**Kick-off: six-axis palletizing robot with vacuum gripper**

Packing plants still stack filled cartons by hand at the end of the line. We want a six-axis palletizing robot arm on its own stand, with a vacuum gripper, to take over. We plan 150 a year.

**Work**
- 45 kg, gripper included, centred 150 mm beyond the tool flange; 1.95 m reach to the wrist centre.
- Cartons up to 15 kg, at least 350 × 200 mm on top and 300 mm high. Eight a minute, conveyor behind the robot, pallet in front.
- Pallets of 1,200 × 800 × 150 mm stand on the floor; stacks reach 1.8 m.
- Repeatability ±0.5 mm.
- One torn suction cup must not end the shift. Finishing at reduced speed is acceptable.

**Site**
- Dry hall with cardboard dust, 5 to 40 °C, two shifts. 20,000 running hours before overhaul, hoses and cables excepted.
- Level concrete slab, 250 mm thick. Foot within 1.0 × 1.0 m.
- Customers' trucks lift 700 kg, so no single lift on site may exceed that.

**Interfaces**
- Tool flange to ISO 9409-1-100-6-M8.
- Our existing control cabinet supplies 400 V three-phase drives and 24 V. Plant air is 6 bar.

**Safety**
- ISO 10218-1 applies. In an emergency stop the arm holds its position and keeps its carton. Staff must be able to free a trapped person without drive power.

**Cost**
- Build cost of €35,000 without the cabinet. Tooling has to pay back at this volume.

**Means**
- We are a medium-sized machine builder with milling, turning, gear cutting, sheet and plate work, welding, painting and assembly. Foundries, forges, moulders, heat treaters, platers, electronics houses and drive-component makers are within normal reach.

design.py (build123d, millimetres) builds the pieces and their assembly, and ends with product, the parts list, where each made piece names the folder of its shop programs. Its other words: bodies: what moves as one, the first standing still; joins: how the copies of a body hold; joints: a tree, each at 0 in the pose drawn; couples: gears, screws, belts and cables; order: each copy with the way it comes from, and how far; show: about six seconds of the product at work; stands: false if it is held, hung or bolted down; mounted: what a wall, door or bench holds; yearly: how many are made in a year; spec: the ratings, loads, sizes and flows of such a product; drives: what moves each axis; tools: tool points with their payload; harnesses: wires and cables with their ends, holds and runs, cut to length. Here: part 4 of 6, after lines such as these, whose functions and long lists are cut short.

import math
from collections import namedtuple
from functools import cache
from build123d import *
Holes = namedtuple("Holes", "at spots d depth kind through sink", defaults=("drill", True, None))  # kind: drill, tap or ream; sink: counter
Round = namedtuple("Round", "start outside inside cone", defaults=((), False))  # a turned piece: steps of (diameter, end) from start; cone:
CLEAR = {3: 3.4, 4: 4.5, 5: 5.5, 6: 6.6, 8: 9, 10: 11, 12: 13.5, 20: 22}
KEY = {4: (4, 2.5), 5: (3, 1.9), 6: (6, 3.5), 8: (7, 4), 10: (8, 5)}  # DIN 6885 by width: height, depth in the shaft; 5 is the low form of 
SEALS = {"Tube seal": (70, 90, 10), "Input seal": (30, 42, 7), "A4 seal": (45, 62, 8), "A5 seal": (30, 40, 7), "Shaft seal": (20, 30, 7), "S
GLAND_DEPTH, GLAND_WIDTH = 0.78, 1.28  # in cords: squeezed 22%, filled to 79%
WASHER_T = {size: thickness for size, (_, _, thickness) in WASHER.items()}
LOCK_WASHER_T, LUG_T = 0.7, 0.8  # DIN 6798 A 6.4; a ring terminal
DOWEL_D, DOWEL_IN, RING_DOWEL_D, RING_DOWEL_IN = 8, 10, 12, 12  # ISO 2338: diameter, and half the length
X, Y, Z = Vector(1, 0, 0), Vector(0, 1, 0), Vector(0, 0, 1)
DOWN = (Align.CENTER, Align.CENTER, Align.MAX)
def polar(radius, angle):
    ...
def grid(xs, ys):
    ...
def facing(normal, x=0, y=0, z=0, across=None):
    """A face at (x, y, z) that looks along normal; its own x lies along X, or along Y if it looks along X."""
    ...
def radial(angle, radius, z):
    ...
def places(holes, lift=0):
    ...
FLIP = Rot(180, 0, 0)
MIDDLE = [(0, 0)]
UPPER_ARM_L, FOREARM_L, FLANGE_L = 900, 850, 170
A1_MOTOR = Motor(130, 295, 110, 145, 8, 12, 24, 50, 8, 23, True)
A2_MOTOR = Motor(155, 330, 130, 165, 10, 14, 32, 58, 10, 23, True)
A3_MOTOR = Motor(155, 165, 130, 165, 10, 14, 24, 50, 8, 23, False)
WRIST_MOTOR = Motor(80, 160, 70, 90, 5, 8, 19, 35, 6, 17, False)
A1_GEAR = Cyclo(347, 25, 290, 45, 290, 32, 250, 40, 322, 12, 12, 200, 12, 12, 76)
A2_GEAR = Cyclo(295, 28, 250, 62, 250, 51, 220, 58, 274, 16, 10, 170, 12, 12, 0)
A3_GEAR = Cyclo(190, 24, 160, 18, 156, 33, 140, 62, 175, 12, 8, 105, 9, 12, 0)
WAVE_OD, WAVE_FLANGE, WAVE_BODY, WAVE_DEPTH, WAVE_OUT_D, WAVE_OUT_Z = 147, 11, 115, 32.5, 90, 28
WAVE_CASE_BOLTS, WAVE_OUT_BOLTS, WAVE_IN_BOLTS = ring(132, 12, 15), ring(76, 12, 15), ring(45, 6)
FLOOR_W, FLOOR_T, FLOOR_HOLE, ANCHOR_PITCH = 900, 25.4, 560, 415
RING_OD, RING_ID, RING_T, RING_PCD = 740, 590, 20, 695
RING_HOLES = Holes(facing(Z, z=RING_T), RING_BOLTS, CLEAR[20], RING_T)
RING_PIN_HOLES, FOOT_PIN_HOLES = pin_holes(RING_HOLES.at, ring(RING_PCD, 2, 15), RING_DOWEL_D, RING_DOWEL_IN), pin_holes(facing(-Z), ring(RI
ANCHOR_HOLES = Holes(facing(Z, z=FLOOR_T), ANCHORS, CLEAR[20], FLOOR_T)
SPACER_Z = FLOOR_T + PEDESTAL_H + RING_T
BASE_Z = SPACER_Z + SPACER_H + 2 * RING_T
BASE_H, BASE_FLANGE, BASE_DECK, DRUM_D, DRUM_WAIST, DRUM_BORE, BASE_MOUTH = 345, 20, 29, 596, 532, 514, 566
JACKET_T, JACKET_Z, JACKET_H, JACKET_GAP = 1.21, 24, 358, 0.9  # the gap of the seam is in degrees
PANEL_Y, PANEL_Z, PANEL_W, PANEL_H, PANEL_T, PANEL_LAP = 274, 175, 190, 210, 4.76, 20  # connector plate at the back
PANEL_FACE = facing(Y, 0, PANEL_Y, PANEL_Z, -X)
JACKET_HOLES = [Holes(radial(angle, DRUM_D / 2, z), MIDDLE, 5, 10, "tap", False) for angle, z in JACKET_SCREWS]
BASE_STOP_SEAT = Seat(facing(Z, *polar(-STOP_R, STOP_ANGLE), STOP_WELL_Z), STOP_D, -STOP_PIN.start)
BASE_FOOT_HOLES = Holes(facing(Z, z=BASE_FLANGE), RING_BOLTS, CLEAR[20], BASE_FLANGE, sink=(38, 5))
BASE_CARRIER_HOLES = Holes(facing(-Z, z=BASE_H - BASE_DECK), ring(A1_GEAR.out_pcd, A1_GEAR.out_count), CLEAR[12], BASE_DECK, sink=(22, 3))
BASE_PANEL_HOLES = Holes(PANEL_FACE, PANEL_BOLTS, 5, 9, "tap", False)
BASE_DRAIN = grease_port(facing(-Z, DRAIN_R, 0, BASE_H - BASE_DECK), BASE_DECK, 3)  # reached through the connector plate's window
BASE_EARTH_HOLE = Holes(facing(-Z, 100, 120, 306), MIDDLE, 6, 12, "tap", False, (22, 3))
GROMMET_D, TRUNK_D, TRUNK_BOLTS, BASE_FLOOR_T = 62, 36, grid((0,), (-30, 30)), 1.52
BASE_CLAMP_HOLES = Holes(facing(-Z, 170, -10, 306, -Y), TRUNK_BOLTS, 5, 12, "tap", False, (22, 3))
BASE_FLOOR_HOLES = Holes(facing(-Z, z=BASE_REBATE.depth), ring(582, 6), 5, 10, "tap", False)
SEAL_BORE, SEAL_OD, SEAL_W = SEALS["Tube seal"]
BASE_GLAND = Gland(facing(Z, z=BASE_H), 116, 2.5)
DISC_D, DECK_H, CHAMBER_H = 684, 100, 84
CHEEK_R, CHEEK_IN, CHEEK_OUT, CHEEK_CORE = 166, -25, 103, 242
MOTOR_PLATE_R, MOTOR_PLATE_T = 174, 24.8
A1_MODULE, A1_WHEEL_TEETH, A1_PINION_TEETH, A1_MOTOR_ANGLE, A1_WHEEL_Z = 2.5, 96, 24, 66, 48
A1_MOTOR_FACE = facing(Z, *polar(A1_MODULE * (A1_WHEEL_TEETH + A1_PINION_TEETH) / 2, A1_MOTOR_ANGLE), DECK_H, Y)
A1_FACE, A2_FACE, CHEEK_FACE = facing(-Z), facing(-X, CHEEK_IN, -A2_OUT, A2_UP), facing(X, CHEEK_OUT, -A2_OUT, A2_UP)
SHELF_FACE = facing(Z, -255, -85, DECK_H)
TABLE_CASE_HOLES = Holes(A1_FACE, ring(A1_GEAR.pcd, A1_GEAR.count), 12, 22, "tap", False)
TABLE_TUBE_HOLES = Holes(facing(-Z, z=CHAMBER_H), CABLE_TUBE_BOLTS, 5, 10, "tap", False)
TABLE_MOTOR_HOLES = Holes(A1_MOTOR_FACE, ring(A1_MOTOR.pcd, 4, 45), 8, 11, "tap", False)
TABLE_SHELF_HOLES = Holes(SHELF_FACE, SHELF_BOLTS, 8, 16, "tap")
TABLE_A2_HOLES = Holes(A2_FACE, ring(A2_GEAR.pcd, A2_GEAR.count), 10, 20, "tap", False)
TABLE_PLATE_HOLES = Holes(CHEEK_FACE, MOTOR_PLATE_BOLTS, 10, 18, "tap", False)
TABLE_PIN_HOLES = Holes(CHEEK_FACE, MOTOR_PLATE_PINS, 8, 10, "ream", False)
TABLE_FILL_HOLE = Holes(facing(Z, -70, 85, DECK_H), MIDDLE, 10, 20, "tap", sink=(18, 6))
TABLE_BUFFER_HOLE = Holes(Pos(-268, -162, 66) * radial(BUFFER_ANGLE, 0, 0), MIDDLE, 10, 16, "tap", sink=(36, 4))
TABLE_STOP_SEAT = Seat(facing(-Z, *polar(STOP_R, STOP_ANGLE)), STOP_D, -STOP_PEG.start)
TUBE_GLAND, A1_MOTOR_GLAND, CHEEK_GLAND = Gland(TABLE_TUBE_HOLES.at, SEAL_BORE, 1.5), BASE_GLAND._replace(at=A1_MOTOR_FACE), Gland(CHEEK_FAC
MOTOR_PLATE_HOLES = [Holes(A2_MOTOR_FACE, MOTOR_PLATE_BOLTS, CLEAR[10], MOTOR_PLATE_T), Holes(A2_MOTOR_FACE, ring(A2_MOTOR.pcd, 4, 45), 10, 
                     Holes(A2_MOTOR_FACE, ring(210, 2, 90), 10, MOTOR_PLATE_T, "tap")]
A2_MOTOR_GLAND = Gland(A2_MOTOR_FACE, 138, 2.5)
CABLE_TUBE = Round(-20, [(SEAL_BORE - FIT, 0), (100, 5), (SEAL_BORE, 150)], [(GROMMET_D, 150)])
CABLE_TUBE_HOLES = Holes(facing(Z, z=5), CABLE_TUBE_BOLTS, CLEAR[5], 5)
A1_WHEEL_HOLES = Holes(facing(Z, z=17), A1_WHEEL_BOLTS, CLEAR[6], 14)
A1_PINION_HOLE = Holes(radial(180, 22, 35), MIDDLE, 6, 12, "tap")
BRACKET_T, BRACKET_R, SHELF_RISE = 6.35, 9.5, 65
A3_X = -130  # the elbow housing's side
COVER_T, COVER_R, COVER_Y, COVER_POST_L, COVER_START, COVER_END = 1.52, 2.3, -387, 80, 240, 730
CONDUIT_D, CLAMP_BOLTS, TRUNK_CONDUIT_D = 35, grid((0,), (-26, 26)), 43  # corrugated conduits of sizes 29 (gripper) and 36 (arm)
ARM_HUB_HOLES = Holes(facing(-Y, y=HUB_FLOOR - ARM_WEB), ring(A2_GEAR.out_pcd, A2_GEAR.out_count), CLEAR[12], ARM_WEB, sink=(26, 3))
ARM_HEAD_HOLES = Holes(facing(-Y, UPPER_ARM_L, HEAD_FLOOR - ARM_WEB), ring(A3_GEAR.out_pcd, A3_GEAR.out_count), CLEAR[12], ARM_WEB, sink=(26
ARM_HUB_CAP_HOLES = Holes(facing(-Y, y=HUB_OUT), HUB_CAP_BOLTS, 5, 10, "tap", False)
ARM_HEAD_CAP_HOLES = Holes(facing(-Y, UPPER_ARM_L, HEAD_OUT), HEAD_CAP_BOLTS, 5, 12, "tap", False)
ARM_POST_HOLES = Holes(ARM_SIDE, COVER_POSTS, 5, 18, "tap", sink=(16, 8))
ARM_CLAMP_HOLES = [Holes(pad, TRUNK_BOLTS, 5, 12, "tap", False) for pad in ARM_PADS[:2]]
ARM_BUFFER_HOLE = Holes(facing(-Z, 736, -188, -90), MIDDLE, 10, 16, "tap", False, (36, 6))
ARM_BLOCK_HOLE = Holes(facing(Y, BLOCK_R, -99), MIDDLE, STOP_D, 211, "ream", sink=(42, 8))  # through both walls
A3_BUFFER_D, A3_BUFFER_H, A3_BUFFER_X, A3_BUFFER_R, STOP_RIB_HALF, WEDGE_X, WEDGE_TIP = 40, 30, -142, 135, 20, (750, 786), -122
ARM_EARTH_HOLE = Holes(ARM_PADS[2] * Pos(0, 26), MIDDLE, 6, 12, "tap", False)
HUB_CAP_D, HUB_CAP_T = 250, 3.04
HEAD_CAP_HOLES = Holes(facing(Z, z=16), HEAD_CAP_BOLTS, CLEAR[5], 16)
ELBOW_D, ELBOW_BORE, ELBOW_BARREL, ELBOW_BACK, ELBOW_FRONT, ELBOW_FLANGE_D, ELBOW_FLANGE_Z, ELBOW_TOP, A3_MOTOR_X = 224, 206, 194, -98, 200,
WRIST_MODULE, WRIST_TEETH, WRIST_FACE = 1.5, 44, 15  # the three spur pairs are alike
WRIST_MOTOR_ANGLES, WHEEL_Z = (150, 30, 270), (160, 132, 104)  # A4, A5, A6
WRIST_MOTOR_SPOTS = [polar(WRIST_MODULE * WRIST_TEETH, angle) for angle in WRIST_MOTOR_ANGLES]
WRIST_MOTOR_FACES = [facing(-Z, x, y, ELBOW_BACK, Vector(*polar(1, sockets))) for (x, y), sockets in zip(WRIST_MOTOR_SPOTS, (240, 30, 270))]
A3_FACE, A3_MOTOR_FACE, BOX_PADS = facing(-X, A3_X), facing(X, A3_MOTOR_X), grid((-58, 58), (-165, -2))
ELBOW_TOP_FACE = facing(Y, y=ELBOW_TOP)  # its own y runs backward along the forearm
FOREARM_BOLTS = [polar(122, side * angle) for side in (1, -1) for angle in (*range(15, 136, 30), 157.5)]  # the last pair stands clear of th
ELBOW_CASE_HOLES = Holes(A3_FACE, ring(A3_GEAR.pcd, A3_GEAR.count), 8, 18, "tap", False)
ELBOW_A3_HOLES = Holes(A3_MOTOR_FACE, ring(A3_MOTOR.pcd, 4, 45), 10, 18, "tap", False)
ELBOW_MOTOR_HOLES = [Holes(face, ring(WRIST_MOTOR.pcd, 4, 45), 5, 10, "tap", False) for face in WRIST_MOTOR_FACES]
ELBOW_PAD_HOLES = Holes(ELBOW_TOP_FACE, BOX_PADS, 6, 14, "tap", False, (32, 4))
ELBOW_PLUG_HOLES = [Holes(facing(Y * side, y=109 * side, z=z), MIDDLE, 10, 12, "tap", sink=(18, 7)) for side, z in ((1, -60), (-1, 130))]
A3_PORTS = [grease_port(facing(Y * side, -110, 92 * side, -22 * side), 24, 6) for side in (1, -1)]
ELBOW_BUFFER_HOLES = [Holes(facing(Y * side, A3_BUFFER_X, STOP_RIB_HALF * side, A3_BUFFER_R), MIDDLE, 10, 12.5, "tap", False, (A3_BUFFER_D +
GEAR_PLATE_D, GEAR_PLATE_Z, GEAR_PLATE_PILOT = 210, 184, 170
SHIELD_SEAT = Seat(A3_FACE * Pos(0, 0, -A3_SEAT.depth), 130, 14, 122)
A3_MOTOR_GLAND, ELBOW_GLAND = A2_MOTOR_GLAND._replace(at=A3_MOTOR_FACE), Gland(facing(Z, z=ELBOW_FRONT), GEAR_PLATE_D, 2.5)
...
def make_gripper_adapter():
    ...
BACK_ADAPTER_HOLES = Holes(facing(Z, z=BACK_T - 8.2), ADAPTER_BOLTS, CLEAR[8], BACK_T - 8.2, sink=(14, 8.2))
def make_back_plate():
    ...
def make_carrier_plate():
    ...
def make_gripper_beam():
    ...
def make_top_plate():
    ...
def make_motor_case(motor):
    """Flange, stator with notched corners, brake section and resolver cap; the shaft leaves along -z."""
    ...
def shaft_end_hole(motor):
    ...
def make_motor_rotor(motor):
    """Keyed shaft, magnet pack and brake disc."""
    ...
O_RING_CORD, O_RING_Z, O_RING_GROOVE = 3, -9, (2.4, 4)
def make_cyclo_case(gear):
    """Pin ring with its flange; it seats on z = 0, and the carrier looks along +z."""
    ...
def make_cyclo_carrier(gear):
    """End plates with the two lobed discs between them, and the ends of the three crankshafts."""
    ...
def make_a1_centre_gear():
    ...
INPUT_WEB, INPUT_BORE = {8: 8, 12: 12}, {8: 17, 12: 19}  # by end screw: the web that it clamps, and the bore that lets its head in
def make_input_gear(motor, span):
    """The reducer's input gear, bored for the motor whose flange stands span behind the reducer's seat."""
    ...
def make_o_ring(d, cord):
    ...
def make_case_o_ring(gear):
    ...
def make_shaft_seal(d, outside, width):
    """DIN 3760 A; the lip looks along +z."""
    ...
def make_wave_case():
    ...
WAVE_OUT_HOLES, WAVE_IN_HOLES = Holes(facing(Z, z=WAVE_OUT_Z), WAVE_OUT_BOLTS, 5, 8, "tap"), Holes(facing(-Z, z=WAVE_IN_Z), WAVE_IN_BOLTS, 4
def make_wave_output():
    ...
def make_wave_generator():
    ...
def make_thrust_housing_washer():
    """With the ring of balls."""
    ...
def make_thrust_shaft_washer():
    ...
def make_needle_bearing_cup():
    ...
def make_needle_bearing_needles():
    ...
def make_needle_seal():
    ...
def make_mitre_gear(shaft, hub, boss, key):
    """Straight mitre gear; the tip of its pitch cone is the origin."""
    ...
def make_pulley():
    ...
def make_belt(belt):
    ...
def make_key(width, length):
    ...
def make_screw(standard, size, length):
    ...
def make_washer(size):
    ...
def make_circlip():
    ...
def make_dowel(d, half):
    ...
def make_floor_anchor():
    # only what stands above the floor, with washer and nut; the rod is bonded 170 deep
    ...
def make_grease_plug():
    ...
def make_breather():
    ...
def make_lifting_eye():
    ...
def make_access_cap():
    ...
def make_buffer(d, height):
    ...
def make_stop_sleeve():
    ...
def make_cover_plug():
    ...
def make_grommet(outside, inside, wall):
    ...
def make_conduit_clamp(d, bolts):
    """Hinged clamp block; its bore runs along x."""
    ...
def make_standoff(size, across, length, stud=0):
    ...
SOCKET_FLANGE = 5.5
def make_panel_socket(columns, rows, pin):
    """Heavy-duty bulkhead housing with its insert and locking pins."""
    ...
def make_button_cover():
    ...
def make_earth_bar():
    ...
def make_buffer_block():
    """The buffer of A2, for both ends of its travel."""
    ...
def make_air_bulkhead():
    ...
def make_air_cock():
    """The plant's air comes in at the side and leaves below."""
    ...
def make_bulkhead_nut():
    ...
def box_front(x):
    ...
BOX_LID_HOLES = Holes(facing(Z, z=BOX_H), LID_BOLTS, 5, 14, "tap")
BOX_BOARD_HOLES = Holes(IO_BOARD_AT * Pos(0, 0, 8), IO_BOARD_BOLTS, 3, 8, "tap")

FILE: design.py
BOX_HOLES = [*[Holes(facing(Z, z=BOX_WALL), spots, d, BOX_WALL) for spots, d in ((BOX_BOLTS, CLEAR[5]), (EJECTOR_BOLTS, CLEAR[4]), ([EXHAUST], CLEAR[EXHAUST_THREAD]))],
             *[Holes(box_front(x), MIDDLE, d, BOX_WALL) for xs, d in ((BOX_AIR_PORTS, CLEAR[AIR_THREAD]), (BOX_GLANDS, 12.3)) for x in xs]]


def make_valve_box():
    with BuildPart() as box:
        slab(centred(BOX_W, BOX_D, 7), BOX_H)
        slab(centred(BOX_W - 2 * BOX_WALL, BOX_D - 2 * BOX_WALL, 4), BOX_H, Pos(0, 0, BOX_WALL), Mode.SUBTRACT)
        for x, y in LID_BOLTS:
            slab(centred(16, 16, 5), 20, Pos(x + math.copysign(3, x), y + math.copysign(3, y), BOX_H - 20))
        rods(places(BOX_BOARD_HOLES), 7, -8, 0)
        drill(BOX_LID_HOLES, BOX_BOARD_HOLES, *BOX_HOLES)
    return box.part


def make_valve_box_lid():
    with BuildPart() as lid:
        slab(centred(BOX_W, BOX_D, 7), BOX_LID)
        fillet(lid.edges().group_by(Axis.Z)[-1], 3)
        chamfer(lid.edges().group_by(Axis.Z)[0], 1)
        slab(pierced(centred(BOX_W - 2 * BOX_WALL, BOX_D - 2 * BOX_WALL, 9), (LID_BOLTS, 24)), BOX_LID - BOX_WALL, mode=Mode.SUBTRACT)
        drill(Holes(facing(Z, z=7), LID_BOLTS, CLEAR[5], 7, sink=(10, 7)))
    return lid.part


EXHAUST_AT = facing(-Z, *EXHAUST)
EJECTOR_PORTS = [Holes(wall * Pos(0, 0, -BOX_WALL), MIDDLE, d, 14, "tap") for wall, d in [*[(box_front(x), AIR_THREAD) for x in BOX_AIR_PORTS], (EXHAUST_AT, EXHAUST_THREAD)]]
EJECTOR_SOCKET = facing(-X, -8, -20, 30)


def make_ejector_block():
    """Two ejectors on one manifold, each with a solenoid valve for its air and one for blowing off."""
    with BuildPart() as unit:
        block((-8, 90), (BOX_WALL - BOX_D / 2, 52), (BOX_WALL, BOX_WALL + EJECTOR_FOOT))
        block((-8, 90), (BOX_WALL - BOX_D / 2, 0), (BOX_WALL, 40))
        block((-8, 90), (BOX_WALL - BOX_D / 2, -36), (BOX_WALL, 54))
        for x in (36, 49, 66, 79):
            block((x - 6, x + 6), (-30, 38), (BOX_WALL, 58))
        drill(*EJECTOR_PORTS, Holes(facing(Z, z=BOX_WALL + EJECTOR_FOOT), EJECTOR_BOLTS, CLEAR[4], EJECTOR_FOOT))
    return unit.part


def make_push_in_fitting(thread, hose):
    with BuildPart() as fitting:
        turn(Round(-13, [(thread, 0), (hose + 5, 16), (hose + 3, 19)]))
        hexagon(hose + 6, 0, 4)
        rods([Location()], hose - 2, -13, 19, Mode.SUBTRACT)
    return fitting.part


def make_silencer():
    with BuildPart() as silencer:
        turn(Round(-13, [(EXHAUST_THREAD, 0), (EXHAUST_THREAD + 2, 26)]))
        hexagon(EXHAUST_THREAD + 4, 0, 5)
        rods([Location()], EXHAUST_THREAD - 5, -13, 24, Mode.SUBTRACT)
    return silencer.part


def make_gland_nut():
    return make_standoff(12, 15, 3)


def make_cable_gland():
    with BuildPart() as gland:
        revolved([(0, -8), (12, -8), (12, 5.5), (16.8, 5.5), (16.8, 16), (12, 22), (0, 22)])
        hexagon(15, 0, 3.5)
        rods([Location()], 6.5, -8, 22, Mode.SUBTRACT)
    return gland.part


def make_regulator():
    """Pressure regulator with its knob up; the ports lie along x."""
    with BuildPart() as regulator:
        slab(centred(26, 50, 4), 7)
        slab(centred(34, 28, 5), 30)
        turn(Round(28, [(20, 33), (26, 46)]))
        for port, hose in zip(REGULATOR_PORTS, (SUPPLY_HOSE, BOX_HOSE)):
            rods([port], hose + 8, -10, 0)
            rods([port], hose - 2, -14, 0, Mode.SUBTRACT)
        rods(REGULATOR_PORTS, 5, -26, 0, Mode.SUBTRACT)
        drill(Holes(facing(Z, z=7), REGULATOR_BOLTS, CLEAR[5], 7))
    return regulator.part


def make_suction_cup():
    """Bellows cup on a stud-mounted holder, with a push-in port along x."""
    with BuildPart() as cup:
        revolved([(0, -8), (8, -8), (8, 0), (22, 0), (22, 18), (30, 19), (CUP_D - 4, 26, 1), (30, 33, 1.5), (CUP_D, CUP_H - 1), (CUP_D, CUP_H),
                  (CUP_D - 3, CUP_H), (24, 33), (38, 26), (22, 21), (5, 21), (5, 6), (0, 6)])
        rods([facing(X, z=PORT_H)], 12, 8, CUP_PORT)
        rods([facing(X, z=PORT_H)], 4, 0, CUP_PORT, Mode.SUBTRACT)
    return cup.part


def make_star_manifold():
    """An inlet along x and seven small ports round one chamber; all are push-in, and shut when empty."""
    inlet, *ports = [radial(angle, 0, PORT_H) for angle in range(0, 360, 45)]
    with BuildPart() as star:
        turn(Round(-8, [(8, 0), (38, 18)]))
        rods(ports, CUP_HOSE + 6, 16, PORT_R)
        rods([inlet], BOX_HOSE + 6, 16, PORT_R)
        rods([Location()], 16, 4, 14, Mode.SUBTRACT)
        rods(ports, CUP_HOSE, 7, PORT_R, Mode.SUBTRACT)
        rods([inlet], BOX_HOSE - 2, 0, PORT_R, Mode.SUBTRACT)
    return star.part


SWITCH_HOLES = Holes(facing(Z), moved(Pos(*SWITCH_AT).inverse(), SWITCH_BOLTS), 5, 10, "tap")
SWITCH_PORT, SWITCH_SOCKET, *EYE_SOCKETS = [facing(-X, -SWITCH_BOX[0] / 2 - 10, y, z) for y, z in ((14, -17), (5, -66), (5, -46), (-8, -30))]
SWITCH_LOW_PORT = facing(Z, LOW_WINDOW[0] - SWITCH_AT[0], 8, 4)


def make_vacuum_switch_box():
    width, height, length = SWITCH_BOX
    with BuildPart() as box:
        Box(*SWITCH_BOX, align=DOWN)
        fillet(box.edges(), 3)
        block((3, 36), (-47, -20), (-10, 0))
        lid = facing(-X, -width / 2, 0, -length / 2)
        slab(centred(height + 2, length + 2, 0) - centred(height - 1.6, length - 1.6, 3), 0.8, lid * Pos(0, 0, -7), Mode.SUBTRACT)  # seam of the lid
        heads = [lid * Pos(x, y) for x, y in grid((6 - height / 2, height / 2 - 6), (6 - length / 2, length / 2 - 6))]
        rods(heads, 5.5, -2.5, 0, Mode.SUBTRACT)
        rods(heads, 4.5, -2.5, -1)
        rods([SWITCH_PORT, SWITCH_LOW_PORT, SWITCH_SOCKET, *EYE_SOCKETS], 12, -11, 0)
        drill(SWITCH_HOLES)
    return box.part


def make_carton_sensor():
    """It looks along +z, and its lead leaves along -y."""
    with BuildPart() as sensor:
        slab(centred(EYE_W, EYE_L, 1.5), EYE_H)
        rods([Pos(*lens) for lens in EYE_LENS], 6, EYE_H - 0.5, EYE_H, Mode.SUBTRACT)
        drill(Holes(facing(Z, z=EYE_H), EYE_BOLTS, CLEAR[3], EYE_H))
    return sensor.part


# ================================================================ places
def mesh_turn(angle, wheel, pinion):
    """How a pinion is turned that stands at this angle from its wheel."""
    return Rot(0, 0, angle * (1 + wheel / pinion) + 180 + 180 / pinion)


def on(link, holes, lift=0):
    return [link * place for place in places(holes, lift)]


def way(place, sign=1):
    return tuple(Plane(place).z_dir * sign)


def spot(link, x=0, y=0, z=0):
    return tuple((link * Pos(x, y, z)).position)


def key_at(shaft, d, width, z):
    return shaft * radial(0, d / 2 - KEY[width][1], z)


def set_screws(hub, holes, radius, length):
    """Set screws of this length whose tips bear at this radius."""
    return on(hub, holes, radius + length - math.hypot(*tuple(holes.at.position)[:2]))


A1_UNIT, A2_UNIT, A3_UNIT = TABLE * A1_FACE, TABLE * A2_FACE, FORE * A3_FACE
A1_CARRIER, A2_CARRIER, A3_CARRIER = TABLE * FLOOR * A1_FACE, ARM * facing(-Y, y=CHEEK_IN), ARM * facing(-Y, UPPER_ARM_L, A3_X)
MOTOR_PLATE_AT = TABLE * CHEEK_FACE
A1_MOTOR_AT, A2_MOTOR_AT, A3_MOTOR_AT = TABLE * A1_MOTOR_FACE, MOTOR_PLATE_AT * Pos(0, 0, MOTOR_PLATE_T), FORE * A3_MOTOR_FACE * Rot(0, 0, 90)
A1_ROTOR = TABLE * Pos(A1_MOTOR_FACE.position) * mesh_turn(A1_MOTOR_ANGLE, A1_WHEEL_TEETH, A1_PINION_TEETH)
A1_PINION_AT, A1_WHEEL_AT = A1_ROTOR * Pos(0, 0, A1_WHEEL_Z - 1 - DECK_H), TABLE * Pos(0, 0, A1_WHEEL_Z)
*JACKET_SCREW_PLACES, AIR_COCK_AT = [BASE * holes.at * Pos(0, 0, JACKET_T) for holes in JACKET_HOLES]
PANEL = BASE * PANEL_FACE
BRAKE_BOARD_AT = PANEL * Pos(0, BRAKE_BOARD_Y, -STANDOFF_L - BOARD_T)
SOCKETS = [PANEL * Pos(x, y, PANEL_T) for x, y in PANEL_SOCKETS]
WASHERS, EARTHS = on(ARM, ARM_HUB_HOLES) + on(ARM, ARM_HEAD_HOLES), [BASE * BASE_EARTH_HOLE.at, ARM * ARM_EARTH_HOLE.at]
FLANGE_SEATS = [FORE * Pos(x, y, ELBOW_FLANGE_Z) * FLIP for x, y in FOREARM_BOLTS if (x, y) not in BAR_BOLTS]
NECK_SEATS, TILT_WASHERS = on(WRIST, WRIST_FLANGE_HOLES[1], NECK_SEAT_Z - NECK_Z), on(TILT, TILT_OUT_HOLES)
SHIELD_AT, A3_BUFFERS = FORE * SHIELD_SEAT.at, [FORE * holes.at for holes in ELBOW_BUFFER_HOLES]
# A1: 1 and 6; A2: 2 and 3; A3: 7 and 8; elbow: 4 and the breather; neck: 5 and 9; tilting body: 10 and 11
GREASE_PLUGS = [TABLE * TABLE_FILL_HOLE.at, *on(MOTOR_PLATE_AT, MOTOR_PLATE_HOLES[2]), FORE * ELBOW_PLUG_HOLES[1].at, WRIST * WRIST_FILL_HOLE.at, BASE * BASE_DRAIN[0].at,
                *[FORE * thread.at for thread, _ in A3_PORTS], WRIST * WRIST_DRAIN_HOLE.at, *[TILT * thread.at for thread, _ in TILT_PORTS]]
BREATHER_AT, HARNESS_CLAMP, EARTH_BAR_AT = FORE * ELBOW_PLUG_HOLES[0].at, BASE * BASE_CLAMP_HOLES.at, PANEL * EARTH_BAR_HOLES.at
DOWELS = [pin for frame, holes in ((TABLE, TABLE_PIN_HOLES), (TOOL, TOOL_FLANGE_HOLES[2]), (FORE, FOREARM_PIN_HOLES), (WRIST, WRIST_FLANGE_PIN_HOLE)) for pin in on(frame, holes, -DOWEL_IN)]
COVER_AT = ARM * facing(Y, y=COVER_Y - COVER_T)
WRIST_ROTORS = [FORE * Pos(x, y) * mesh_turn(angle, WRIST_TEETH, WRIST_TEETH) for (x, y), angle in zip(WRIST_MOTOR_SPOTS, WRIST_MOTOR_ANGLES)]
PINIONS, SLEEVES = [rotor * facing(-Z, z=z + WRIST_FACE) for rotor, z in zip(WRIST_ROTORS, WHEEL_Z)], [rotor * Pos(0, 0, COUPLING_Z) for rotor in WRIST_ROTORS]
PINION_KEYS = [key_at(rotor, d, WRIST_MOTOR.key, PINION_SHAFT_KEYS[n][0]) for k, rotor in enumerate(WRIST_ROTORS, 1) for n, d in ((0, WRIST_MOTOR.shaft), (k, PINION_BORE))]
BAR_AT = FORE * Pos(0, 0, ELBOW_FLANGE_Z - BAR_T)
TRAY = FORE * ELBOW_TOP_FACE
BOX = TRAY * BOX_AT
HALF_TOOTH = Rot(0, 0, 180 / BEVEL_TEETH)
A6_MESH = HALF_TOOTH * Rot(0, 0, A5_POSE)
WAVE_CASES = [FORE * Pos(0, 0, A4_Z), WRIST * A6_SIDE * Pos(0, 0, -A5_X), TILT * Pos(0, 0, A6_Z)]
WAVE_OUTPUTS = [WRIST * Pos(0, 0, A4_Z - FOREARM_L), TILT * A6_SIDE * Pos(0, 0, -A5_X), TOOL * Pos(0, 0, A6_Z - FLANGE_L)]
WAVE_INPUTS = [*WAVE_CASES[:2], WAVE_CASES[2] * A6_MESH]
A5_STUB_AT, A6_STUB_AT = [unit * WAVE_IN_HOLES.at for unit in WAVE_INPUTS[1:]]
CARTRIDGES, CARTRIDGE_ENDS = [WRIST * place for place in WRIST_CARTRIDGES], (A6_PULLEY_X, A6_PULLEY_X, A5_PULLEY_X)
SPINDLES, SLEEVE_NAMES = ["Short spindle-1", "Short spindle-2", "Long spindle-1"], ["Short cartridge-1", "Short cartridge-2", "Long cartridge-1"]
NOSES = WRIST * HALF_TOOTH
MITRES = [*CARTRIDGES, NOSES * facing(-Z, z=-A6_BELT_C), TILT * A6_MESH]
HOLLOW_MITRE = NOSES * facing(-Z, z=-A5_BELT_C)
PULLEYS = [*[place * Pos(0, 0, end) for place, end in zip(CARTRIDGES, CARTRIDGE_ENDS)], A5_STUB_AT * Pos(0, 0, A5_STUB_BOSS)]
NEEDLE_AT, ACCESS_CAPS = WRIST * Pos(0, 0, NEEDLE_Z), on(WRIST, ACCESS_HOLES)
THRUST_AT, ECCENTRICS_AT = WRIST * Pos(0, 0, -A5_BELT_C - BEVEL_TOE), [WRIST * place for place in WRIST_ECCENTRICS]
ROLLERS = [place * Pos(0, 0, z) for place, z in zip(ECCENTRICS_AT, ROLLER_HEIGHTS)]
WRIST_COVERS = [(WRIST * side * OUTSIDE * Pos(0, 0, GASKET_GAP), heights) for side, heights in ((A6_SIDE, A6_COVER), (A5_SIDE, A5_COVER))]
GASKETS = [cover * Pos(0, 0, -(GASKET_GAP + GASKET_T) / 2) for cover, _ in WRIST_COVERS]
CIRCLIPS = [place * Pos(0, 0, BEVEL_TOE - CIRCLIP_T) for place in CARTRIDGES] + [roller * Pos(0, 0, 5 + CIRCLIP_GROOVE_W - CIRCLIP_T) for roller in ROLLERS]
TILT_BRACKET = WAVE_CASES[2] * Pos(0, 0, WAVE_FLANGE)

CLAMPS = [TABLE * SHELF_FACE * SHELF_CLAMP_HOLES.at, *[ARM * holes.at for holes in ARM_CLAMP_HOLES], TRAY * TRAY_CLAMP_AT, WRIST * NECK_PAD * HOSE_BRACKET_HOLES.at,
          TILT_BRACKET * TILT_BRACKET_HOLES[1].at, *[TOOL * at for at in BACK_CLAMPS]]
TRUNK_CLAMPS, LINE_CLAMPS = CLAMPS[:3], CLAMPS[3:]
BACK_AT, BEAM_AT, SWITCH = TOOL * Pos(0, 0, ADAPTER_L), TOOL * Pos(0, BEAM_Y, BEAM_Z), TOOL * Pos(*SWITCH_AT, ADAPTER_L)
TOP_FACE, LOW_FACE, APRON_FACE = TOOL * facing(Y, y=CARRIER_Y + CARRIER_T, across=-X), TOOL * facing(-Y, y=CARRIER_Y), TOOL * Pos(0, 0, BACK_Z)
DECKS = [(TOP_FACE, TOP_STAR, TOP_CUPS, (225, 270, 315, 135, 45), TOP_POSTS, CARRIER_T),  # face, manifold, cups, their ports, posts, thickness
         (LOW_FACE, LOW_STAR, LOW_CUPS, (180, 270, 0, 135, 90, 45), LOW_POSTS, CARRIER_T),
         (APRON_FACE, APRON_STAR, APRON_CUPS, (180, 0), APRON_POSTS, BACK_T)]
STAR_INLETS = (0, 225, 270)
EYES = [TOP_FACE * TOP_EYE * Pos(0, 0, POST_L - EYE_H), LOW_FACE * LOW_EYE]


def cup_place(star, cup, port):
    """A near cup is turned so that its tube is one even arc; a far one looks at its port."""
    dx, dy = [c - s - p for c, s, p in zip(cup, star, polar(PORT_R, port))]
    chord = math.degrees(math.atan2(dy, dx))
    return Pos(*cup) * Rot(0, 0, 180 + (2 * chord - port if math.hypot(dx, dy) < PLATE_W / 2 else chord))


CUPS = [face * cup_place(star, cup, port) for face, star, cups, ports, *_ in DECKS for cup, port in zip(cups, ports)]
POSTS = [(face * Pos(x, y), thickness) for face, *_, posts, thickness in DECKS for x, y in posts]

# name: standard, size, length, places; cap screws are class 12.9, the pedestal's bolts 8.8; all but the earth screws go in with medium threadlocker.
# On cast aluminium, M8 is tightened to 18 kN and M5 to 7.5 kN: under their washers that is less than 140 MPa.
SCREWS = {
    "Pedestal bolt": ("ISO4017", 20, 40, on(FLOOR * Pos(0, 0, SPACER_Z), RING_HOLES) + on(BASE, BASE_FOOT_HOLES)),
    "Jacket screw": ("ISO7380", 5, 8, JACKET_SCREW_PLACES),
    "Panel screw": ("ISO4762", 5, 12, on(BASE, BASE_PANEL_HOLES, PANEL_T)),
    "Socket screw": ("ISO4762", 4, 10, on(PANEL, SOCKET_HOLES, SOCKET_FLANGE)),
    "Button cover screw": ("ISO4762", 4, 8, on(PANEL, BUTTON_COVER_HOLES, BUTTON_COVER_FLANGE)),
    "Earth bar screw": ("ISO4762", 4, 16, on(PANEL, EARTH_BAR_HOLES, EARTH_BAR[2])),
    "Harness clamp screw": ("ISO4762", 5, 20, on(BASE, BASE_CLAMP_HOLES, 10)),
    "Floor screw": ("ISO7380", 5, 10, on(BASE, BASE_FLOOR_HOLES, BASE_FLOOR_T)),
    "Earth screw": ("ISO7380", 6, 10, [place * Pos(0, 0, LUG_T + LOCK_WASHER_T) for place in EARTHS]),
    "Brake board screw": ("ISO4762", 3, 8, [BRAKE_BOARD_AT * Pos(x, y) * end for end in (Pos(0, 0, BOARD_T + STANDOFF_L + PANEL_T), FLIP) for x, y in BRAKE_BOARD_BOLTS]),
    "A1 carrier screw": ("ISO4762", 12, 45, on(BASE, BASE_CARRIER_HOLES)),
    "A1 case screw": ("ISO4762", 12, 40, on(TABLE, TABLE_CASE_HOLES, A1_GEAR.flange)),
    "A1 wheel screw": ("ISO4762", 6, 25, on(A1_WHEEL_AT, A1_WHEEL_HOLES)),
    "A1 motor screw": ("ISO4762", 8, 20, on(TABLE, TABLE_MOTOR_HOLES, A1_MOTOR.flange)),
    "A1 set screw": ("ISO4026", 6, 10, set_screws(A1_PINION_AT, A1_PINION_HOLE, A1_MOTOR.shaft / 2, 10)),
    "Cable tube screw": ("ISO4762", 5, 12, on(TABLE, TABLE_TUBE_HOLES, CABLE_TUBE_HOLES.depth)),
    "Shelf screw": ("ISO4762", 8, 20, on(TABLE, TABLE_SHELF_HOLES, BRACKET_T)),
    "A2 case screw": ("ISO4762", 10, 45, on(TABLE, TABLE_A2_HOLES, A2_GEAR.flange)),
    "Motor plate screw": ("ISO4762", 10, 40, on(TABLE, TABLE_PLATE_HOLES, MOTOR_PLATE_T)),
    "A2 motor screw": ("ISO4762", 10, 30, on(MOTOR_PLATE_AT, MOTOR_PLATE_HOLES[1], A2_MOTOR.flange)),
    "A2 input screw": ("ISO4762", 12, 35, on(A2_MOTOR_AT, shaft_end_hole(A2_MOTOR), INPUT_WEB[12])),
    "A3 input screw": ("ISO4762", 8, 25, on(A3_MOTOR_AT, shaft_end_hole(A3_MOTOR), INPUT_WEB[8])),
    "A2 carrier screw": ("ISO4762", 12, 45, on(ARM, ARM_HUB_HOLES, WASHER_T[12])),
    "Hub cap screw": ("ISO7380", 5, 10, on(ARM, ARM_HUB_CAP_HOLES, HUB_CAP_T)),
    "Cover screw": ("ISO7380", 5, 10, on(ARM, ARM_POST_HOLES, COVER_POST_L + COVER_T)),
    "Clamp screw": ("ISO4762", 5, 16, [clamp * Pos(x, y, 10) for where, bolts in ((TRUNK_CLAMPS, TRUNK_BOLTS), (LINE_CLAMPS, CLAMP_BOLTS)) for clamp in where for x, y in bolts]),
    "A3 carrier screw": ("ISO4762", 12, 45, on(ARM, ARM_HEAD_HOLES, WASHER_T[12])),
    "Head cap screw": ("ISO4762", 5, 25, on(ARM, ARM_HEAD_CAP_HOLES, HEAD_CAP_HOLES.depth)),
    "A3 case screw": ("ISO4762", 8, 40, on(FORE, ELBOW_CASE_HOLES, A3_GEAR.flange)),
    "A3 motor screw": ("ISO4762", 10, 30, on(FORE, ELBOW_A3_HOLES, A3_MOTOR.flange)),
    "Wrist motor screw": ("ISO4762", 5, 16, [place for holes in ELBOW_MOTOR_HOLES for place in on(FORE, holes, WRIST_MOTOR.flange)]),
    "Pinion set screw": ("ISO4026", 5, 6, [place for pinion in PINIONS for place in set_screws(pinion, PINION_HOLE, PINION_BORE / 2, 6)]),
    "Sleeve set screw": ("ISO4026", 5, 6, [place for sleeve in SLEEVES for place in set_screws(sleeve, COUPLING_HOLES, WRIST_MOTOR.shaft / 2, 6)]),
    "Gear plate screw": ("ISO4762", 6, 20, on(FORE, GEAR_PLATE_HOLES)),
    "Pillar screw": ("ISO4762", 6, 120, [FORE * facing(-Z, x, y, BEARING_PLATE.start) for x, y in PILLAR_SPOTS]),
    "Forearm screw": ("ISO4762", 8, 35, [seat * Pos(0, 0, WASHER_T[8]) for seat in FLANGE_SEATS]),
    "Bar screw": ("ISO4762", 8, 45, [BAR_AT * Pos(x, y) * FLIP for x, y in BAR_BOLTS]),
    "Wave case screw": ("ISO4762", 5, 20, on(FORE, FOREARM_HOLES[2], WAVE_FLANGE) + [WRIST * A5_SIDE * Pos(x, y, A5_X) for x, y in WAVE_CASE_BOLTS]
                        + on(TILT, TILT_HOLES[1], WAVE_FLANGE)[1:-1]),
    "Tilt bracket screw": ("ISO4762", 5, 25, on(TILT_BRACKET, TILT_BRACKET_HOLES[0])),
    "Wave input screw": ("ISO4762", 4, 12, [place for unit in WAVE_INPUTS for place in on(unit, WAVE_IN_HOLES, STUB_HOLES.depth)]),
    "A4 output screw": ("ISO4762", 5, 12, on(WRIST, WRIST_FLANGE_HOLES[0])),
    "A5 output screw": ("ISO4762", 5, 50, on(TILT, TILT_OUT_HOLES, WASHER_T[5])),
    "A6 output screw": ("ISO4762", 5, 12, on(TOOL, TOOL_FLANGE_HOLES[0])),
    "Neck screw": ("ISO4762", 8, 30, [seat * Pos(0, 0, WASHER_T[8]) for seat in NECK_SEATS]),
    "Neck cartridge screw": ("ISO4762", 4, 12, on(WRIST, NECK_CARTRIDGE_HOLES)),
    "Cartridge screw": ("ISO4762", 4, 10, [place * Pos(x, y, CARTRIDGE_TOP) for place in CARTRIDGES for x, y in CARTRIDGE_BOLTS]),
    "Mitre set screw": ("ISO4026", 4, 5, [gear * radial(180, d / 2 + 5, BEVEL_SCREW_Z) for gears, d in ((MITRES, SPINDLE_D), ([HOLLOW_MITRE], HOLLOW_D)) for gear in gears]),
    "Pulley screw": ("ISO10642", 4, 12, [pulley * Pos(0, 0, PULLEY_L + PULLEY_WASHER_T - 0.12) for pulley in PULLEYS]),
    "Short eccentric screw": ("ISO4762", 5, 40, on(ECCENTRICS_AT[0], eccentric_holes(SHORT_ECCENTRIC)[0])),
    "Long eccentric screw": ("ISO4762", 5, 90, on(ECCENTRICS_AT[1], eccentric_holes(LONG_ECCENTRIC)[0])),
    "A6 cover screw": ("ISO4762", 4, 20, on(WRIST, WRIST_COVER_HOLES[0], GASKET_GAP + A6_COVER[0])),
    "Dome screw": ("ISO4762", 4, 30, on(WRIST, WRIST_DOME_HOLES, GASKET_GAP + DOME_HOLES.depth)),
    "A5 cover screw": ("ISO4762", 4, 30, on(WRIST, WRIST_COVER_HOLES[1], GASKET_GAP + A5_COVER[0])),
    "Hose bracket screw": ("ISO4762", 6, 16, on(WRIST, WRIST_PAD_HOLES, BRACKET_T)),
    "Tray screw": ("ISO4762", 6, 16, on(FORE, ELBOW_PAD_HOLES, TRAY_T)),
    "Box screw": ("ISO7380", 5, 8, on(TRAY, TRAY_HOLES[0], BOX_WALL)),
    "Regulator screw": ("ISO4762", 5, 12, on(TRAY, TRAY_HOLES[2], 7)),
    "Ejector screw": ("ISO4762", 4, 16, on(TRAY, TRAY_HOLES[3], BOX_WALL + EJECTOR_FOOT)),
    "Valve board screw": ("ISO4762", 3, 8, on(BOX, BOX_BOARD_HOLES, BOARD_T)),
    "Lid screw": ("ISO4762", 5, 16, on(BOX, BOX_LID_HOLES, 7)),
    "Adapter screw": ("ISO4762", 8, 25, on(TOOL, TOOL_FLANGE_HOLES[1], 14)),
    "Back plate screw": ("ISO4762", 8, 20, on(BACK_AT, BACK_ADAPTER_HOLES)),
    "Beam screw": ("ISO4762", 8, 30, on(BEAM_AT, BEAM_HOLES[0])),
    "Carrier screw": ("ISO4762", 8, 25, on(BEAM_AT, BEAM_HOLES[1], CARRIER_T)),
    "Post screw": ("ISO4762", 5, 20, [post * Pos(0, 0, -thickness) * FLIP for post, thickness in POSTS]),
    "Guard screw": ("ISO10642", 5, 12, [post * Pos(0, 0, POST_L + GUARD_T - 0.1) for post, _ in POSTS]),
    "Switch screw": ("ISO4762", 5, 20, on(SWITCH, SWITCH_HOLES, BACK_T)),
    "Sensor screw": ("ISO4762", 3, 20, [eye * Pos(x, y) * head for eye, head in zip(EYES, (FLIP, Pos(0, 0, EYE_H))) for x, y in EYE_BOLTS]),
}
# name: link and groove of each copy
O_RINGS = {
    "Deck O-ring": [(BASE, BASE_GLAND), (TABLE, A1_MOTOR_GLAND)],
    "Pilot O-ring": [(TABLE, TUBE_GLAND), *[(FORE, gland) for gland in WRIST_MOTOR_GLANDS]],
    "Cheek O-ring": [(TABLE, CHEEK_GLAND)],
    "Motor O-ring": [(MOTOR_PLATE_AT, A2_MOTOR_GLAND), (FORE, A3_MOTOR_GLAND)],
    "Elbow O-ring": [(FORE, ELBOW_GLAND)],
    "Forearm O-ring": [(FORE, FOREARM_GLAND)],
    "Neck O-ring": [(WRIST, NECK_GLAND)],
    "Cartridge O-ring": [(WRIST, gland) for gland in CARTRIDGE_GLANDS],
}
# size: places; all have C3 clearance, are greased and sealed on both sides (2RS), and are drawn as two plain rings
BEARING_PLACES = {
    "6002": [rotor * Pos(0, 0, GEAR_PLATE_Z) for rotor in WRIST_ROTORS],
    "6812": [FORE * Pos(0, 0, WHEEL_Z[0] + A4_WHEEL.outside[1][1])],
    "6806": [FORE * Pos(0, 0, WHEEL_Z[0]), SHIELD_AT * Pos(0, 0, -SHIELD_SEAT.depth)],
    "6804": [FORE * Pos(0, 0, WHEEL_Z[1]), WRIST * Pos(0, 0, NECK_BEARING_Z), *[shaft * Pos(0, 0, REAR_BEARING_Z) for shaft in (*WRIST_ROTORS, FORE)]],
    "6900": [WRIST * Pos(0, 0, A6_BEARING_Z)],
    "6801": [roller * Pos(0, 0, z) for roller in ROLLERS for z in (-5, 0)],
    "6201": [place * Pos(0, 0, z) for place, end in zip(CARTRIDGES, CARTRIDGE_ENDS) for z in (BEVEL_BACK, end - SPINDLE_BEARING_W)],
    "6808": [WRIST * A6_SIDE * Pos(0, 0, TILT_BEARING_X)],
    "6004": [TILT * Pos(0, 0, BEVEL_BACK + 2), WRIST * Pos(0, 0, NECK_SHOULDER)],
}
# name: place and housing of each copy; the lips look toward the grease
SEAL_SEATS = {
    "Tube seal": [(BASE * Pos(0, 0, BASE_H - SEAL_W), "Base-1")],
    "Input seal": [(SHIELD_AT * Pos(0, 0, -SHIELD_SEAT.depth / 2), "A3 shield-1")],
    "A4 seal": [(FORE * facing(-Z, z=GEAR_PLATE.inside[-1][1]), "Gear plate-1")],
    "A5 seal": [(FORE * facing(-Z, z=WHEEL_Z[0] + WRIST_FACE), "A4 wheel-1")],
    "Shaft seal": [(FORE * facing(-Z, z=WHEEL_Z[1] + WRIST_FACE), "A5 wheel-1"), (WRIST * Pos(0, 0, NECK_SEAL_Z), "Neck cartridge-1")],
    "Spindle seal": [(place * facing(-Z, z=SPINDLE_SEAL_Z), sleeve) for place, sleeve in zip(CARTRIDGES, SLEEVE_NAMES)],
    "Tilt seal": [(CARTRIDGES[0] * facing(-Z, z=TILT_HALF), "Tilting body-1")],
}


def at_each(where, piece):
    return [place * piece for place in where]


def screws(name):
    *size, where = SCREWS[name]
    return at_each(where, make_screw(*size))


def o_rings(name):
    _, d, cord = O_RINGS[name][0][1]
    return at_each([link * gland.at * Pos(0, 0, -GLAND_DEPTH * cord / 2) for link, gland in O_RINGS[name]], make_o_ring(d, cord))


def seals(name):
    return at_each([place for place, _ in SEAL_SEATS[name]], make_shaft_seal(*SEALS[name]))


def rings(number, make_ring):
    return at_each(BEARING_PLACES[number], make_ring(number))


if __name__ == "__main__":
    assembly = Compound(children=[
        FLOOR * make_floor_plate(),  # Floor plate-1
        *at_each(on(FLOOR, ANCHOR_HOLES), make_floor_anchor()),  # Floor anchor
        FLOOR * Pos(0, 0, FLOOR_T) * make_pedestal_tube(),  # Pedestal tube-1
        *at_each([FLOOR * Pos(0, 0, z - RING_T) for z in (SPACER_Z, BASE_Z)], make_pedestal_ring()),  # Pedestal ring
        FLOOR * Pos(0, 0, SPACER_Z) * make_spacer_foot_ring(),  # Spacer foot ring-1
        FLOOR * Pos(0, 0, SPACER_Z + RING_T) * make_spacer_tube(),  # Spacer tube-1
        *at_each([pin for z in (SPACER_Z, BASE_Z) for pin in on(FLOOR * Pos(0, 0, z - RING_T), RING_PIN_HOLES, -RING_DOWEL_IN)], make_dowel(RING_DOWEL_D, RING_DOWEL_IN)),  # Pedestal dowel
        TABLE * Pos(0, 0, CHAMBER_H - CABLE_TUBE.start) * make_grommet(GROMMET_D, TRUNK_D, -CABLE_TUBE.start),  # Harness grommet-1
        HARNESS_CLAMP * make_conduit_clamp(TRUNK_D, TRUNK_BOLTS),  # Harness clamp-1
        BASE * BASE_FLOOR_HOLES.at * make_base_floor(),  # Base floor-1
        BASE * make_base(),  # Base-1
        BASE * make_base_jacket(),  # Base jacket-1
        *at_each([TABLE * TABLE_BUFFER_HOLE.at, ARM * ARM_BUFFER_HOLE.at], make_buffer(34, 20)),  # Rubber buffer
        *at_each(A3_BUFFERS, make_buffer(A3_BUFFER_D, A3_BUFFER_H)),  # A3 buffer
        ARM * ARM_BLOCK_HOLE.at * make_buffer_pin(),  # Buffer pin-1
        ARM * ARM_BLOCK_HOLE.at * make_buffer_block(),  # Buffer block-1
        PANEL * make_connector_plate(),  # Connector plate-1
        EARTH_BAR_AT * make_earth_bar(),  # Earth bar-1
        SOCKETS[0] * make_panel_socket(4, 8, 2.5),  # Panel socket-1
        SOCKETS[1] * make_panel_socket(6, 12, 1.6),  # Signal socket-1
        PANEL * BUTTON_COVER_HOLES.at * make_button_cover(),  # Button cover-1
        PANEL * Pos(*PANEL_AIR, PANEL_T) * make_air_bulkhead(),  # Air inlet-1
        PANEL * Pos(*PANEL_AIR) * FLIP * make_bulkhead_nut(),  # Air inlet nut-1
        AIR_COCK_AT * make_air_cock(),  # Air cock-1
        *at_each([BRAKE_BOARD_AT * Pos(x, y, BOARD_T) for x, y in BRAKE_BOARD_BOLTS], make_standoff(3, 5.5, STANDOFF_L)),  # Board standoff
        BRAKE_BOARD_AT * make_brake_board(),  # Brake board-1

        A1_UNIT * make_cyclo_case(A1_GEAR),  # A1 reducer case-1
        A1_CARRIER * make_cyclo_carrier(A1_GEAR),  # A1 reducer carrier-1
        A1_UNIT * make_a1_centre_gear(),  # A1 reducer input-1
        A1_UNIT * Pos(0, 0, O_RING_Z) * make_case_o_ring(A1_GEAR),  # A1 O-ring-1
        A1_WHEEL_AT * make_a1_wheel(),  # A1 wheel-1
        A1_PINION_AT * make_a1_pinion(),  # A1 pinion-1
        A1_MOTOR_AT * make_motor_case(A1_MOTOR),  # A1 motor-1
        A1_ROTOR * make_motor_rotor(A1_MOTOR),  # A1 rotor-1
        TABLE * make_turntable(),  # Turntable-1
        TABLE * TABLE_STOP_SEAT.at * make_stop_peg(),  # Stop peg-1
        BASE * BASE_STOP_SEAT.at * make_stop_pin(),  # Stop pin-1
        BASE * BASE_STOP_SEAT.at * make_stop_sleeve(),  # Stop sleeve-1
        TABLE * TABLE_TUBE_HOLES.at * make_cable_tube(),  # Cable tube-1
        TABLE * SHELF_FACE * make_conduit_shelf(),  # Conduit shelf-1
        *at_each(TRUNK_CLAMPS, make_conduit_clamp(TRUNK_CONDUIT_D, TRUNK_BOLTS)),  # Trunk clamp
        *at_each(LINE_CLAMPS, make_conduit_clamp(CONDUIT_D, CLAMP_BOLTS)),  # Conduit clamp
        BREATHER_AT * make_breather(),  # Breather-1
        *at_each(GREASE_PLUGS, make_grease_plug()),  # Grease plug
        *at_each(DOWELS, make_dowel(DOWEL_D, DOWEL_IN)),  # Dowel
        MOTOR_PLATE_AT * make_motor_plate(),  # Motor plate-1
        A2_MOTOR_AT * make_motor_case(A2_MOTOR),  # A2 motor-1
        A2_MOTOR_AT * make_motor_rotor(A2_MOTOR),  # A2 rotor-1
        A2_UNIT * make_cyclo_case(A2_GEAR),  # A2 reducer case-1
        A2_CARRIER * make_cyclo_carrier(A2_GEAR),  # A2 reducer carrier-1
        A2_UNIT * make_input_gear(A2_MOTOR, CHEEK_OUT + MOTOR_PLATE_T - CHEEK_IN),  # A2 reducer input-1
        A2_UNIT * Pos(0, 0, O_RING_Z) * make_case_o_ring(A2_GEAR),  # A2 O-ring-1
        ARM * make_upper_arm(),  # Upper arm-1
        *at_each(WASHERS, make_washer(12)),  # Carrier washer
        *at_each(FLANGE_SEATS + NECK_SEATS, make_washer(8)),  # Flange washer
        *at_each(TILT_WASHERS, make_washer(5)),  # Output washer
        ARM * ARM_HUB_CAP_HOLES.at * make_hub_cap(),  # Hub cap-1
        ARM * ARM_HEAD_CAP_HOLES.at * make_head_cap(),  # Head cap-1
        *at_each(on(ARM, ARM_POST_HOLES), make_standoff(5, 10, COVER_POST_L, 10)),  # Cover post
        COVER_AT * make_cable_cover(),  # Cable cover-1
        A3_UNIT * make_cyclo_case(A3_GEAR),  # A3 reducer case-1
        A3_CARRIER * make_cyclo_carrier(A3_GEAR),  # A3 reducer carrier-1
        A3_UNIT * make_input_gear(A3_MOTOR, A3_MOTOR_X - A3_X),  # A3 reducer input-1
        A3_UNIT * Pos(0, 0, O_RING_Z) * make_case_o_ring(A3_GEAR),  # A3 O-ring-1
        A3_MOTOR_AT * make_motor_case(A3_MOTOR),  # A3 motor-1
        FORE * A3_MOTOR_FACE * make_motor_rotor(A3_MOTOR),  # A3 rotor-1
        FORE * make_elbow_housing(),  # Elbow housing-1
        SHIELD_AT * make_a3_shield(),  # A3 shield-1
        FORE * make_forearm(),  # Forearm-1
        FORE * FOREARM_EYE_HOLE.at * make_lifting_eye(),  # Lifting eye-1
        FORE * make_gear_plate(),  # Gear plate-1
        FORE * make_bearing_plate(),  # Bearing plate-1
        *at_each([FORE * Pos(x, y) for x, y in PILLAR_SPOTS], make_pillar()),  # Pillar
        BAR_AT * make_conduit_bar(),  # Conduit bar-1
        BAR_AT * Pos(*BAR_EYE) * FLIP * make_grommet(BAR_EYE_D, BAR_BUSH_D, BAR_T),  # Conduit bush-1
        *at_each([FORE * face for face in WRIST_MOTOR_FACES], make_motor_case(WRIST_MOTOR)),  # Wrist motor
        *at_each([rotor * facing(-Z, z=ELBOW_BACK) for rotor in WRIST_ROTORS], make_motor_rotor(WRIST_MOTOR)),  # Wrist rotor
        *at_each(SLEEVES, make_coupling_sleeve()),  # Coupling sleeve
        *at_each(WRIST_ROTORS, make_pinion_shaft()),  # Pinion shaft
        *at_each(PINION_KEYS, make_key(WRIST_MOTOR.key, PINION_KEY_L)),  # Pinion key
        *at_each(PINIONS, make_wrist_pinion()),  # Wrist pinion
        FORE * Pos(0, 0, WHEEL_Z[0]) * make_a4_wheel(),  # A4 wheel-1
        FORE * Pos(0, 0, WHEEL_Z[1]) * make_a5_wheel(),  # A5 wheel-1
        FORE * Pos(0, 0, WHEEL_Z[2]) * make_a6_wheel(),  # A6 wheel-1
        FORE * make_a4_tube(),  # A4 tube-1
        FORE * make_a5_tube(),  # A5 tube-1
        FORE * make_a6_tube(),  # A6 tube-1
        FORE * Pos(0, 0, A4_TUBE[-1]) * make_a4_socket(),  # A4 socket-1
        NOSES * Pos(0, 0, A5_TAIL - SPLINE_FLOAT) * make_a5_socket(),  # A5 socket-1
        NOSES * Pos(0, 0, A6_TAIL - SPLINE_FLOAT) * make_a6_socket(),  # A6 socket-1
        FORE * Pos(0, 0, A4_IN_Z) * make_a4_hub(),  # A4 hub-1
        NOSES * make_a5_nose(),  # A5 nose-1
        NOSES * make_a6_nose(),  # A6 nose-1
        *at_each(WAVE_CASES[:2], make_wave_case()),  # Wave case
        *at_each(WAVE_OUTPUTS[:2], make_wave_output()),  # Wave output
        *at_each(WAVE_INPUTS[:2], make_wave_generator()),  # Wave generator
        WAVE_CASES[2] * make_wave_case(),  # A6 wave case-1
        WAVE_OUTPUTS[2] * make_wave_output(),  # A6 wave output-1
        WAVE_INPUTS[2] * make_wave_generator(),  # A6 wave generator-1
        WRIST * make_wrist_flange(),  # Wrist flange-1
        WRIST * make_wrist_housing(),  # Wrist housing-1
        WRIST * make_neck_cartridge(),  # Neck cartridge-1
        *at_each(ACCESS_CAPS, make_access_cap()),  # Access cap
        *at_each(CARTRIDGES[:2], make_short_cartridge()),  # Short cartridge
        CARTRIDGES[2] * make_long_cartridge(),  # Long cartridge-1
        *at_each(CARTRIDGES[:2], make_short_spindle()),  # Short spindle
        CARTRIDGES[2] * make_long_spindle(),  # Long spindle-1
        A5_STUB_AT * make_a5_stub(),  # A5 stub-1
        A6_STUB_AT * make_a6_stub(),  # A6 stub-1
        *at_each(MITRES, make_mitre_gear(SPINDLE_D, 22, 15.5, 4)),  # Mitre gear
        HOLLOW_MITRE * make_mitre_gear(HOLLOW_D, 27, 25, HOLLOW_KEY),  # Hollow mitre gear-1
        key_at(HOLLOW_MITRE, HOLLOW_D, HOLLOW_KEY, BEVEL_KEY_Z) * make_key(HOLLOW_KEY, BEVEL_KEY_L),  # Hollow mitre key-1
        NEEDLE_AT * make_needle_bearing_cup(),  # Needle bearing cup-1
        NEEDLE_AT * make_needle_bearing_needles(),  # Needle bearing needles-1
        NEEDLE_AT * Pos(0, 0, -NEEDLE_SEAL_W) * make_needle_seal(),  # Needle seal-1
        THRUST_AT * make_thrust_housing_washer(),  # Thrust bearing seat-1
        THRUST_AT * make_thrust_shaft_washer(),  # Thrust bearing race-1
        *at_each(PULLEYS, make_pulley()),  # Pulley
        *at_each([pulley * Pos(0, 0, PULLEY_L) for pulley in PULLEYS], make_pulley_washer()),  # Pulley washer
        *at_each(CIRCLIPS, make_circlip()),  # Circlip
        *at_each([key_at(gear, SPINDLE_D, 4, BEVEL_KEY_Z) for gear in MITRES], make_key(4, BEVEL_KEY_L)),  # Mitre key
        *at_each([key_at(pulley, SPINDLE_D, 4, PULLEY_KEY_Z) for pulley in PULLEYS], make_key(4, PULLEY_KEY_L)),  # Pulley key
        PULLEYS[0] * Pos(0, 0, BELT_MIDDLE) * make_belt(A6_BELT),  # A6 belt-1
        PULLEYS[3] * Pos(0, 0, BELT_MIDDLE) * make_belt(A5_BELT),  # A5 belt-1
        ECCENTRICS_AT[0] * make_short_eccentric(),  # Short eccentric-1
        ECCENTRICS_AT[1] * make_long_eccentric(),  # Long eccentric-1
        *at_each(ROLLERS, make_tension_roller()),  # Tension roller
        GASKETS[0] * make_a6_gasket(),  # A6 gasket-1
        GASKETS[1] * make_a5_gasket(),  # A5 gasket-1
        WRIST_COVERS[0][0] * make_a6_belt_cover(),  # A6 belt cover-1
        WRIST_COVERS[1][0] * make_a5_belt_cover(),  # A5 belt cover-1
        *at_each([cover * wrist_cover_seat(heights).at for cover, heights in WRIST_COVERS], make_cover_plug()),  # Cover plug
        WRIST * NECK_PAD * make_hose_bracket(),  # Hose bracket-1
        TILT_BRACKET * make_tilt_bracket(),  # Tilt bracket-1
        TILT * make_tilting_body(),  # Tilting body-1
        TOOL * make_tool_flange(),  # Tool flange-1
        TRAY * make_box_tray(),  # Box tray-1
        BOX * make_valve_box(),  # Valve box-1
        BOX * Pos(0, 0, BOX_H) * make_valve_box_lid(),  # Valve box lid-1
        BOX * BOX_BOARD_HOLES.at * make_valve_board(),  # Valve board-1
        BOX * make_ejector_block(),  # Ejector block-1
        *at_each([BOX * box_front(x) for x in BOX_AIR_PORTS], make_push_in_fitting(AIR_THREAD, BOX_HOSE)),  # Air fitting
        *at_each([BOX * box_front(x) for x in BOX_GLANDS], make_cable_gland()),  # Cable gland
        *at_each([BOX * box_front(x) * Pos(0, 0, -BOX_WALL) * FLIP for x in BOX_GLANDS], make_gland_nut()),  # Gland nut
        BOX * EXHAUST_AT * make_silencer(),  # Silencer-1
        TRAY * REGULATOR_AT * make_regulator(),  # Regulator-1
        TOOL * make_gripper_adapter(),  # Gripper adapter-1
        BACK_AT * make_back_plate(),  # Back plate-1
        BEAM_AT * make_gripper_beam(),  # Gripper beam-1
        LOW_FACE * Pos(0, 0, -CARRIER_T) * make_carrier_plate(),  # Carrier plate-1
        TOP_FACE * Pos(0, 0, POST_L) * make_top_plate(),  # Top plate-1
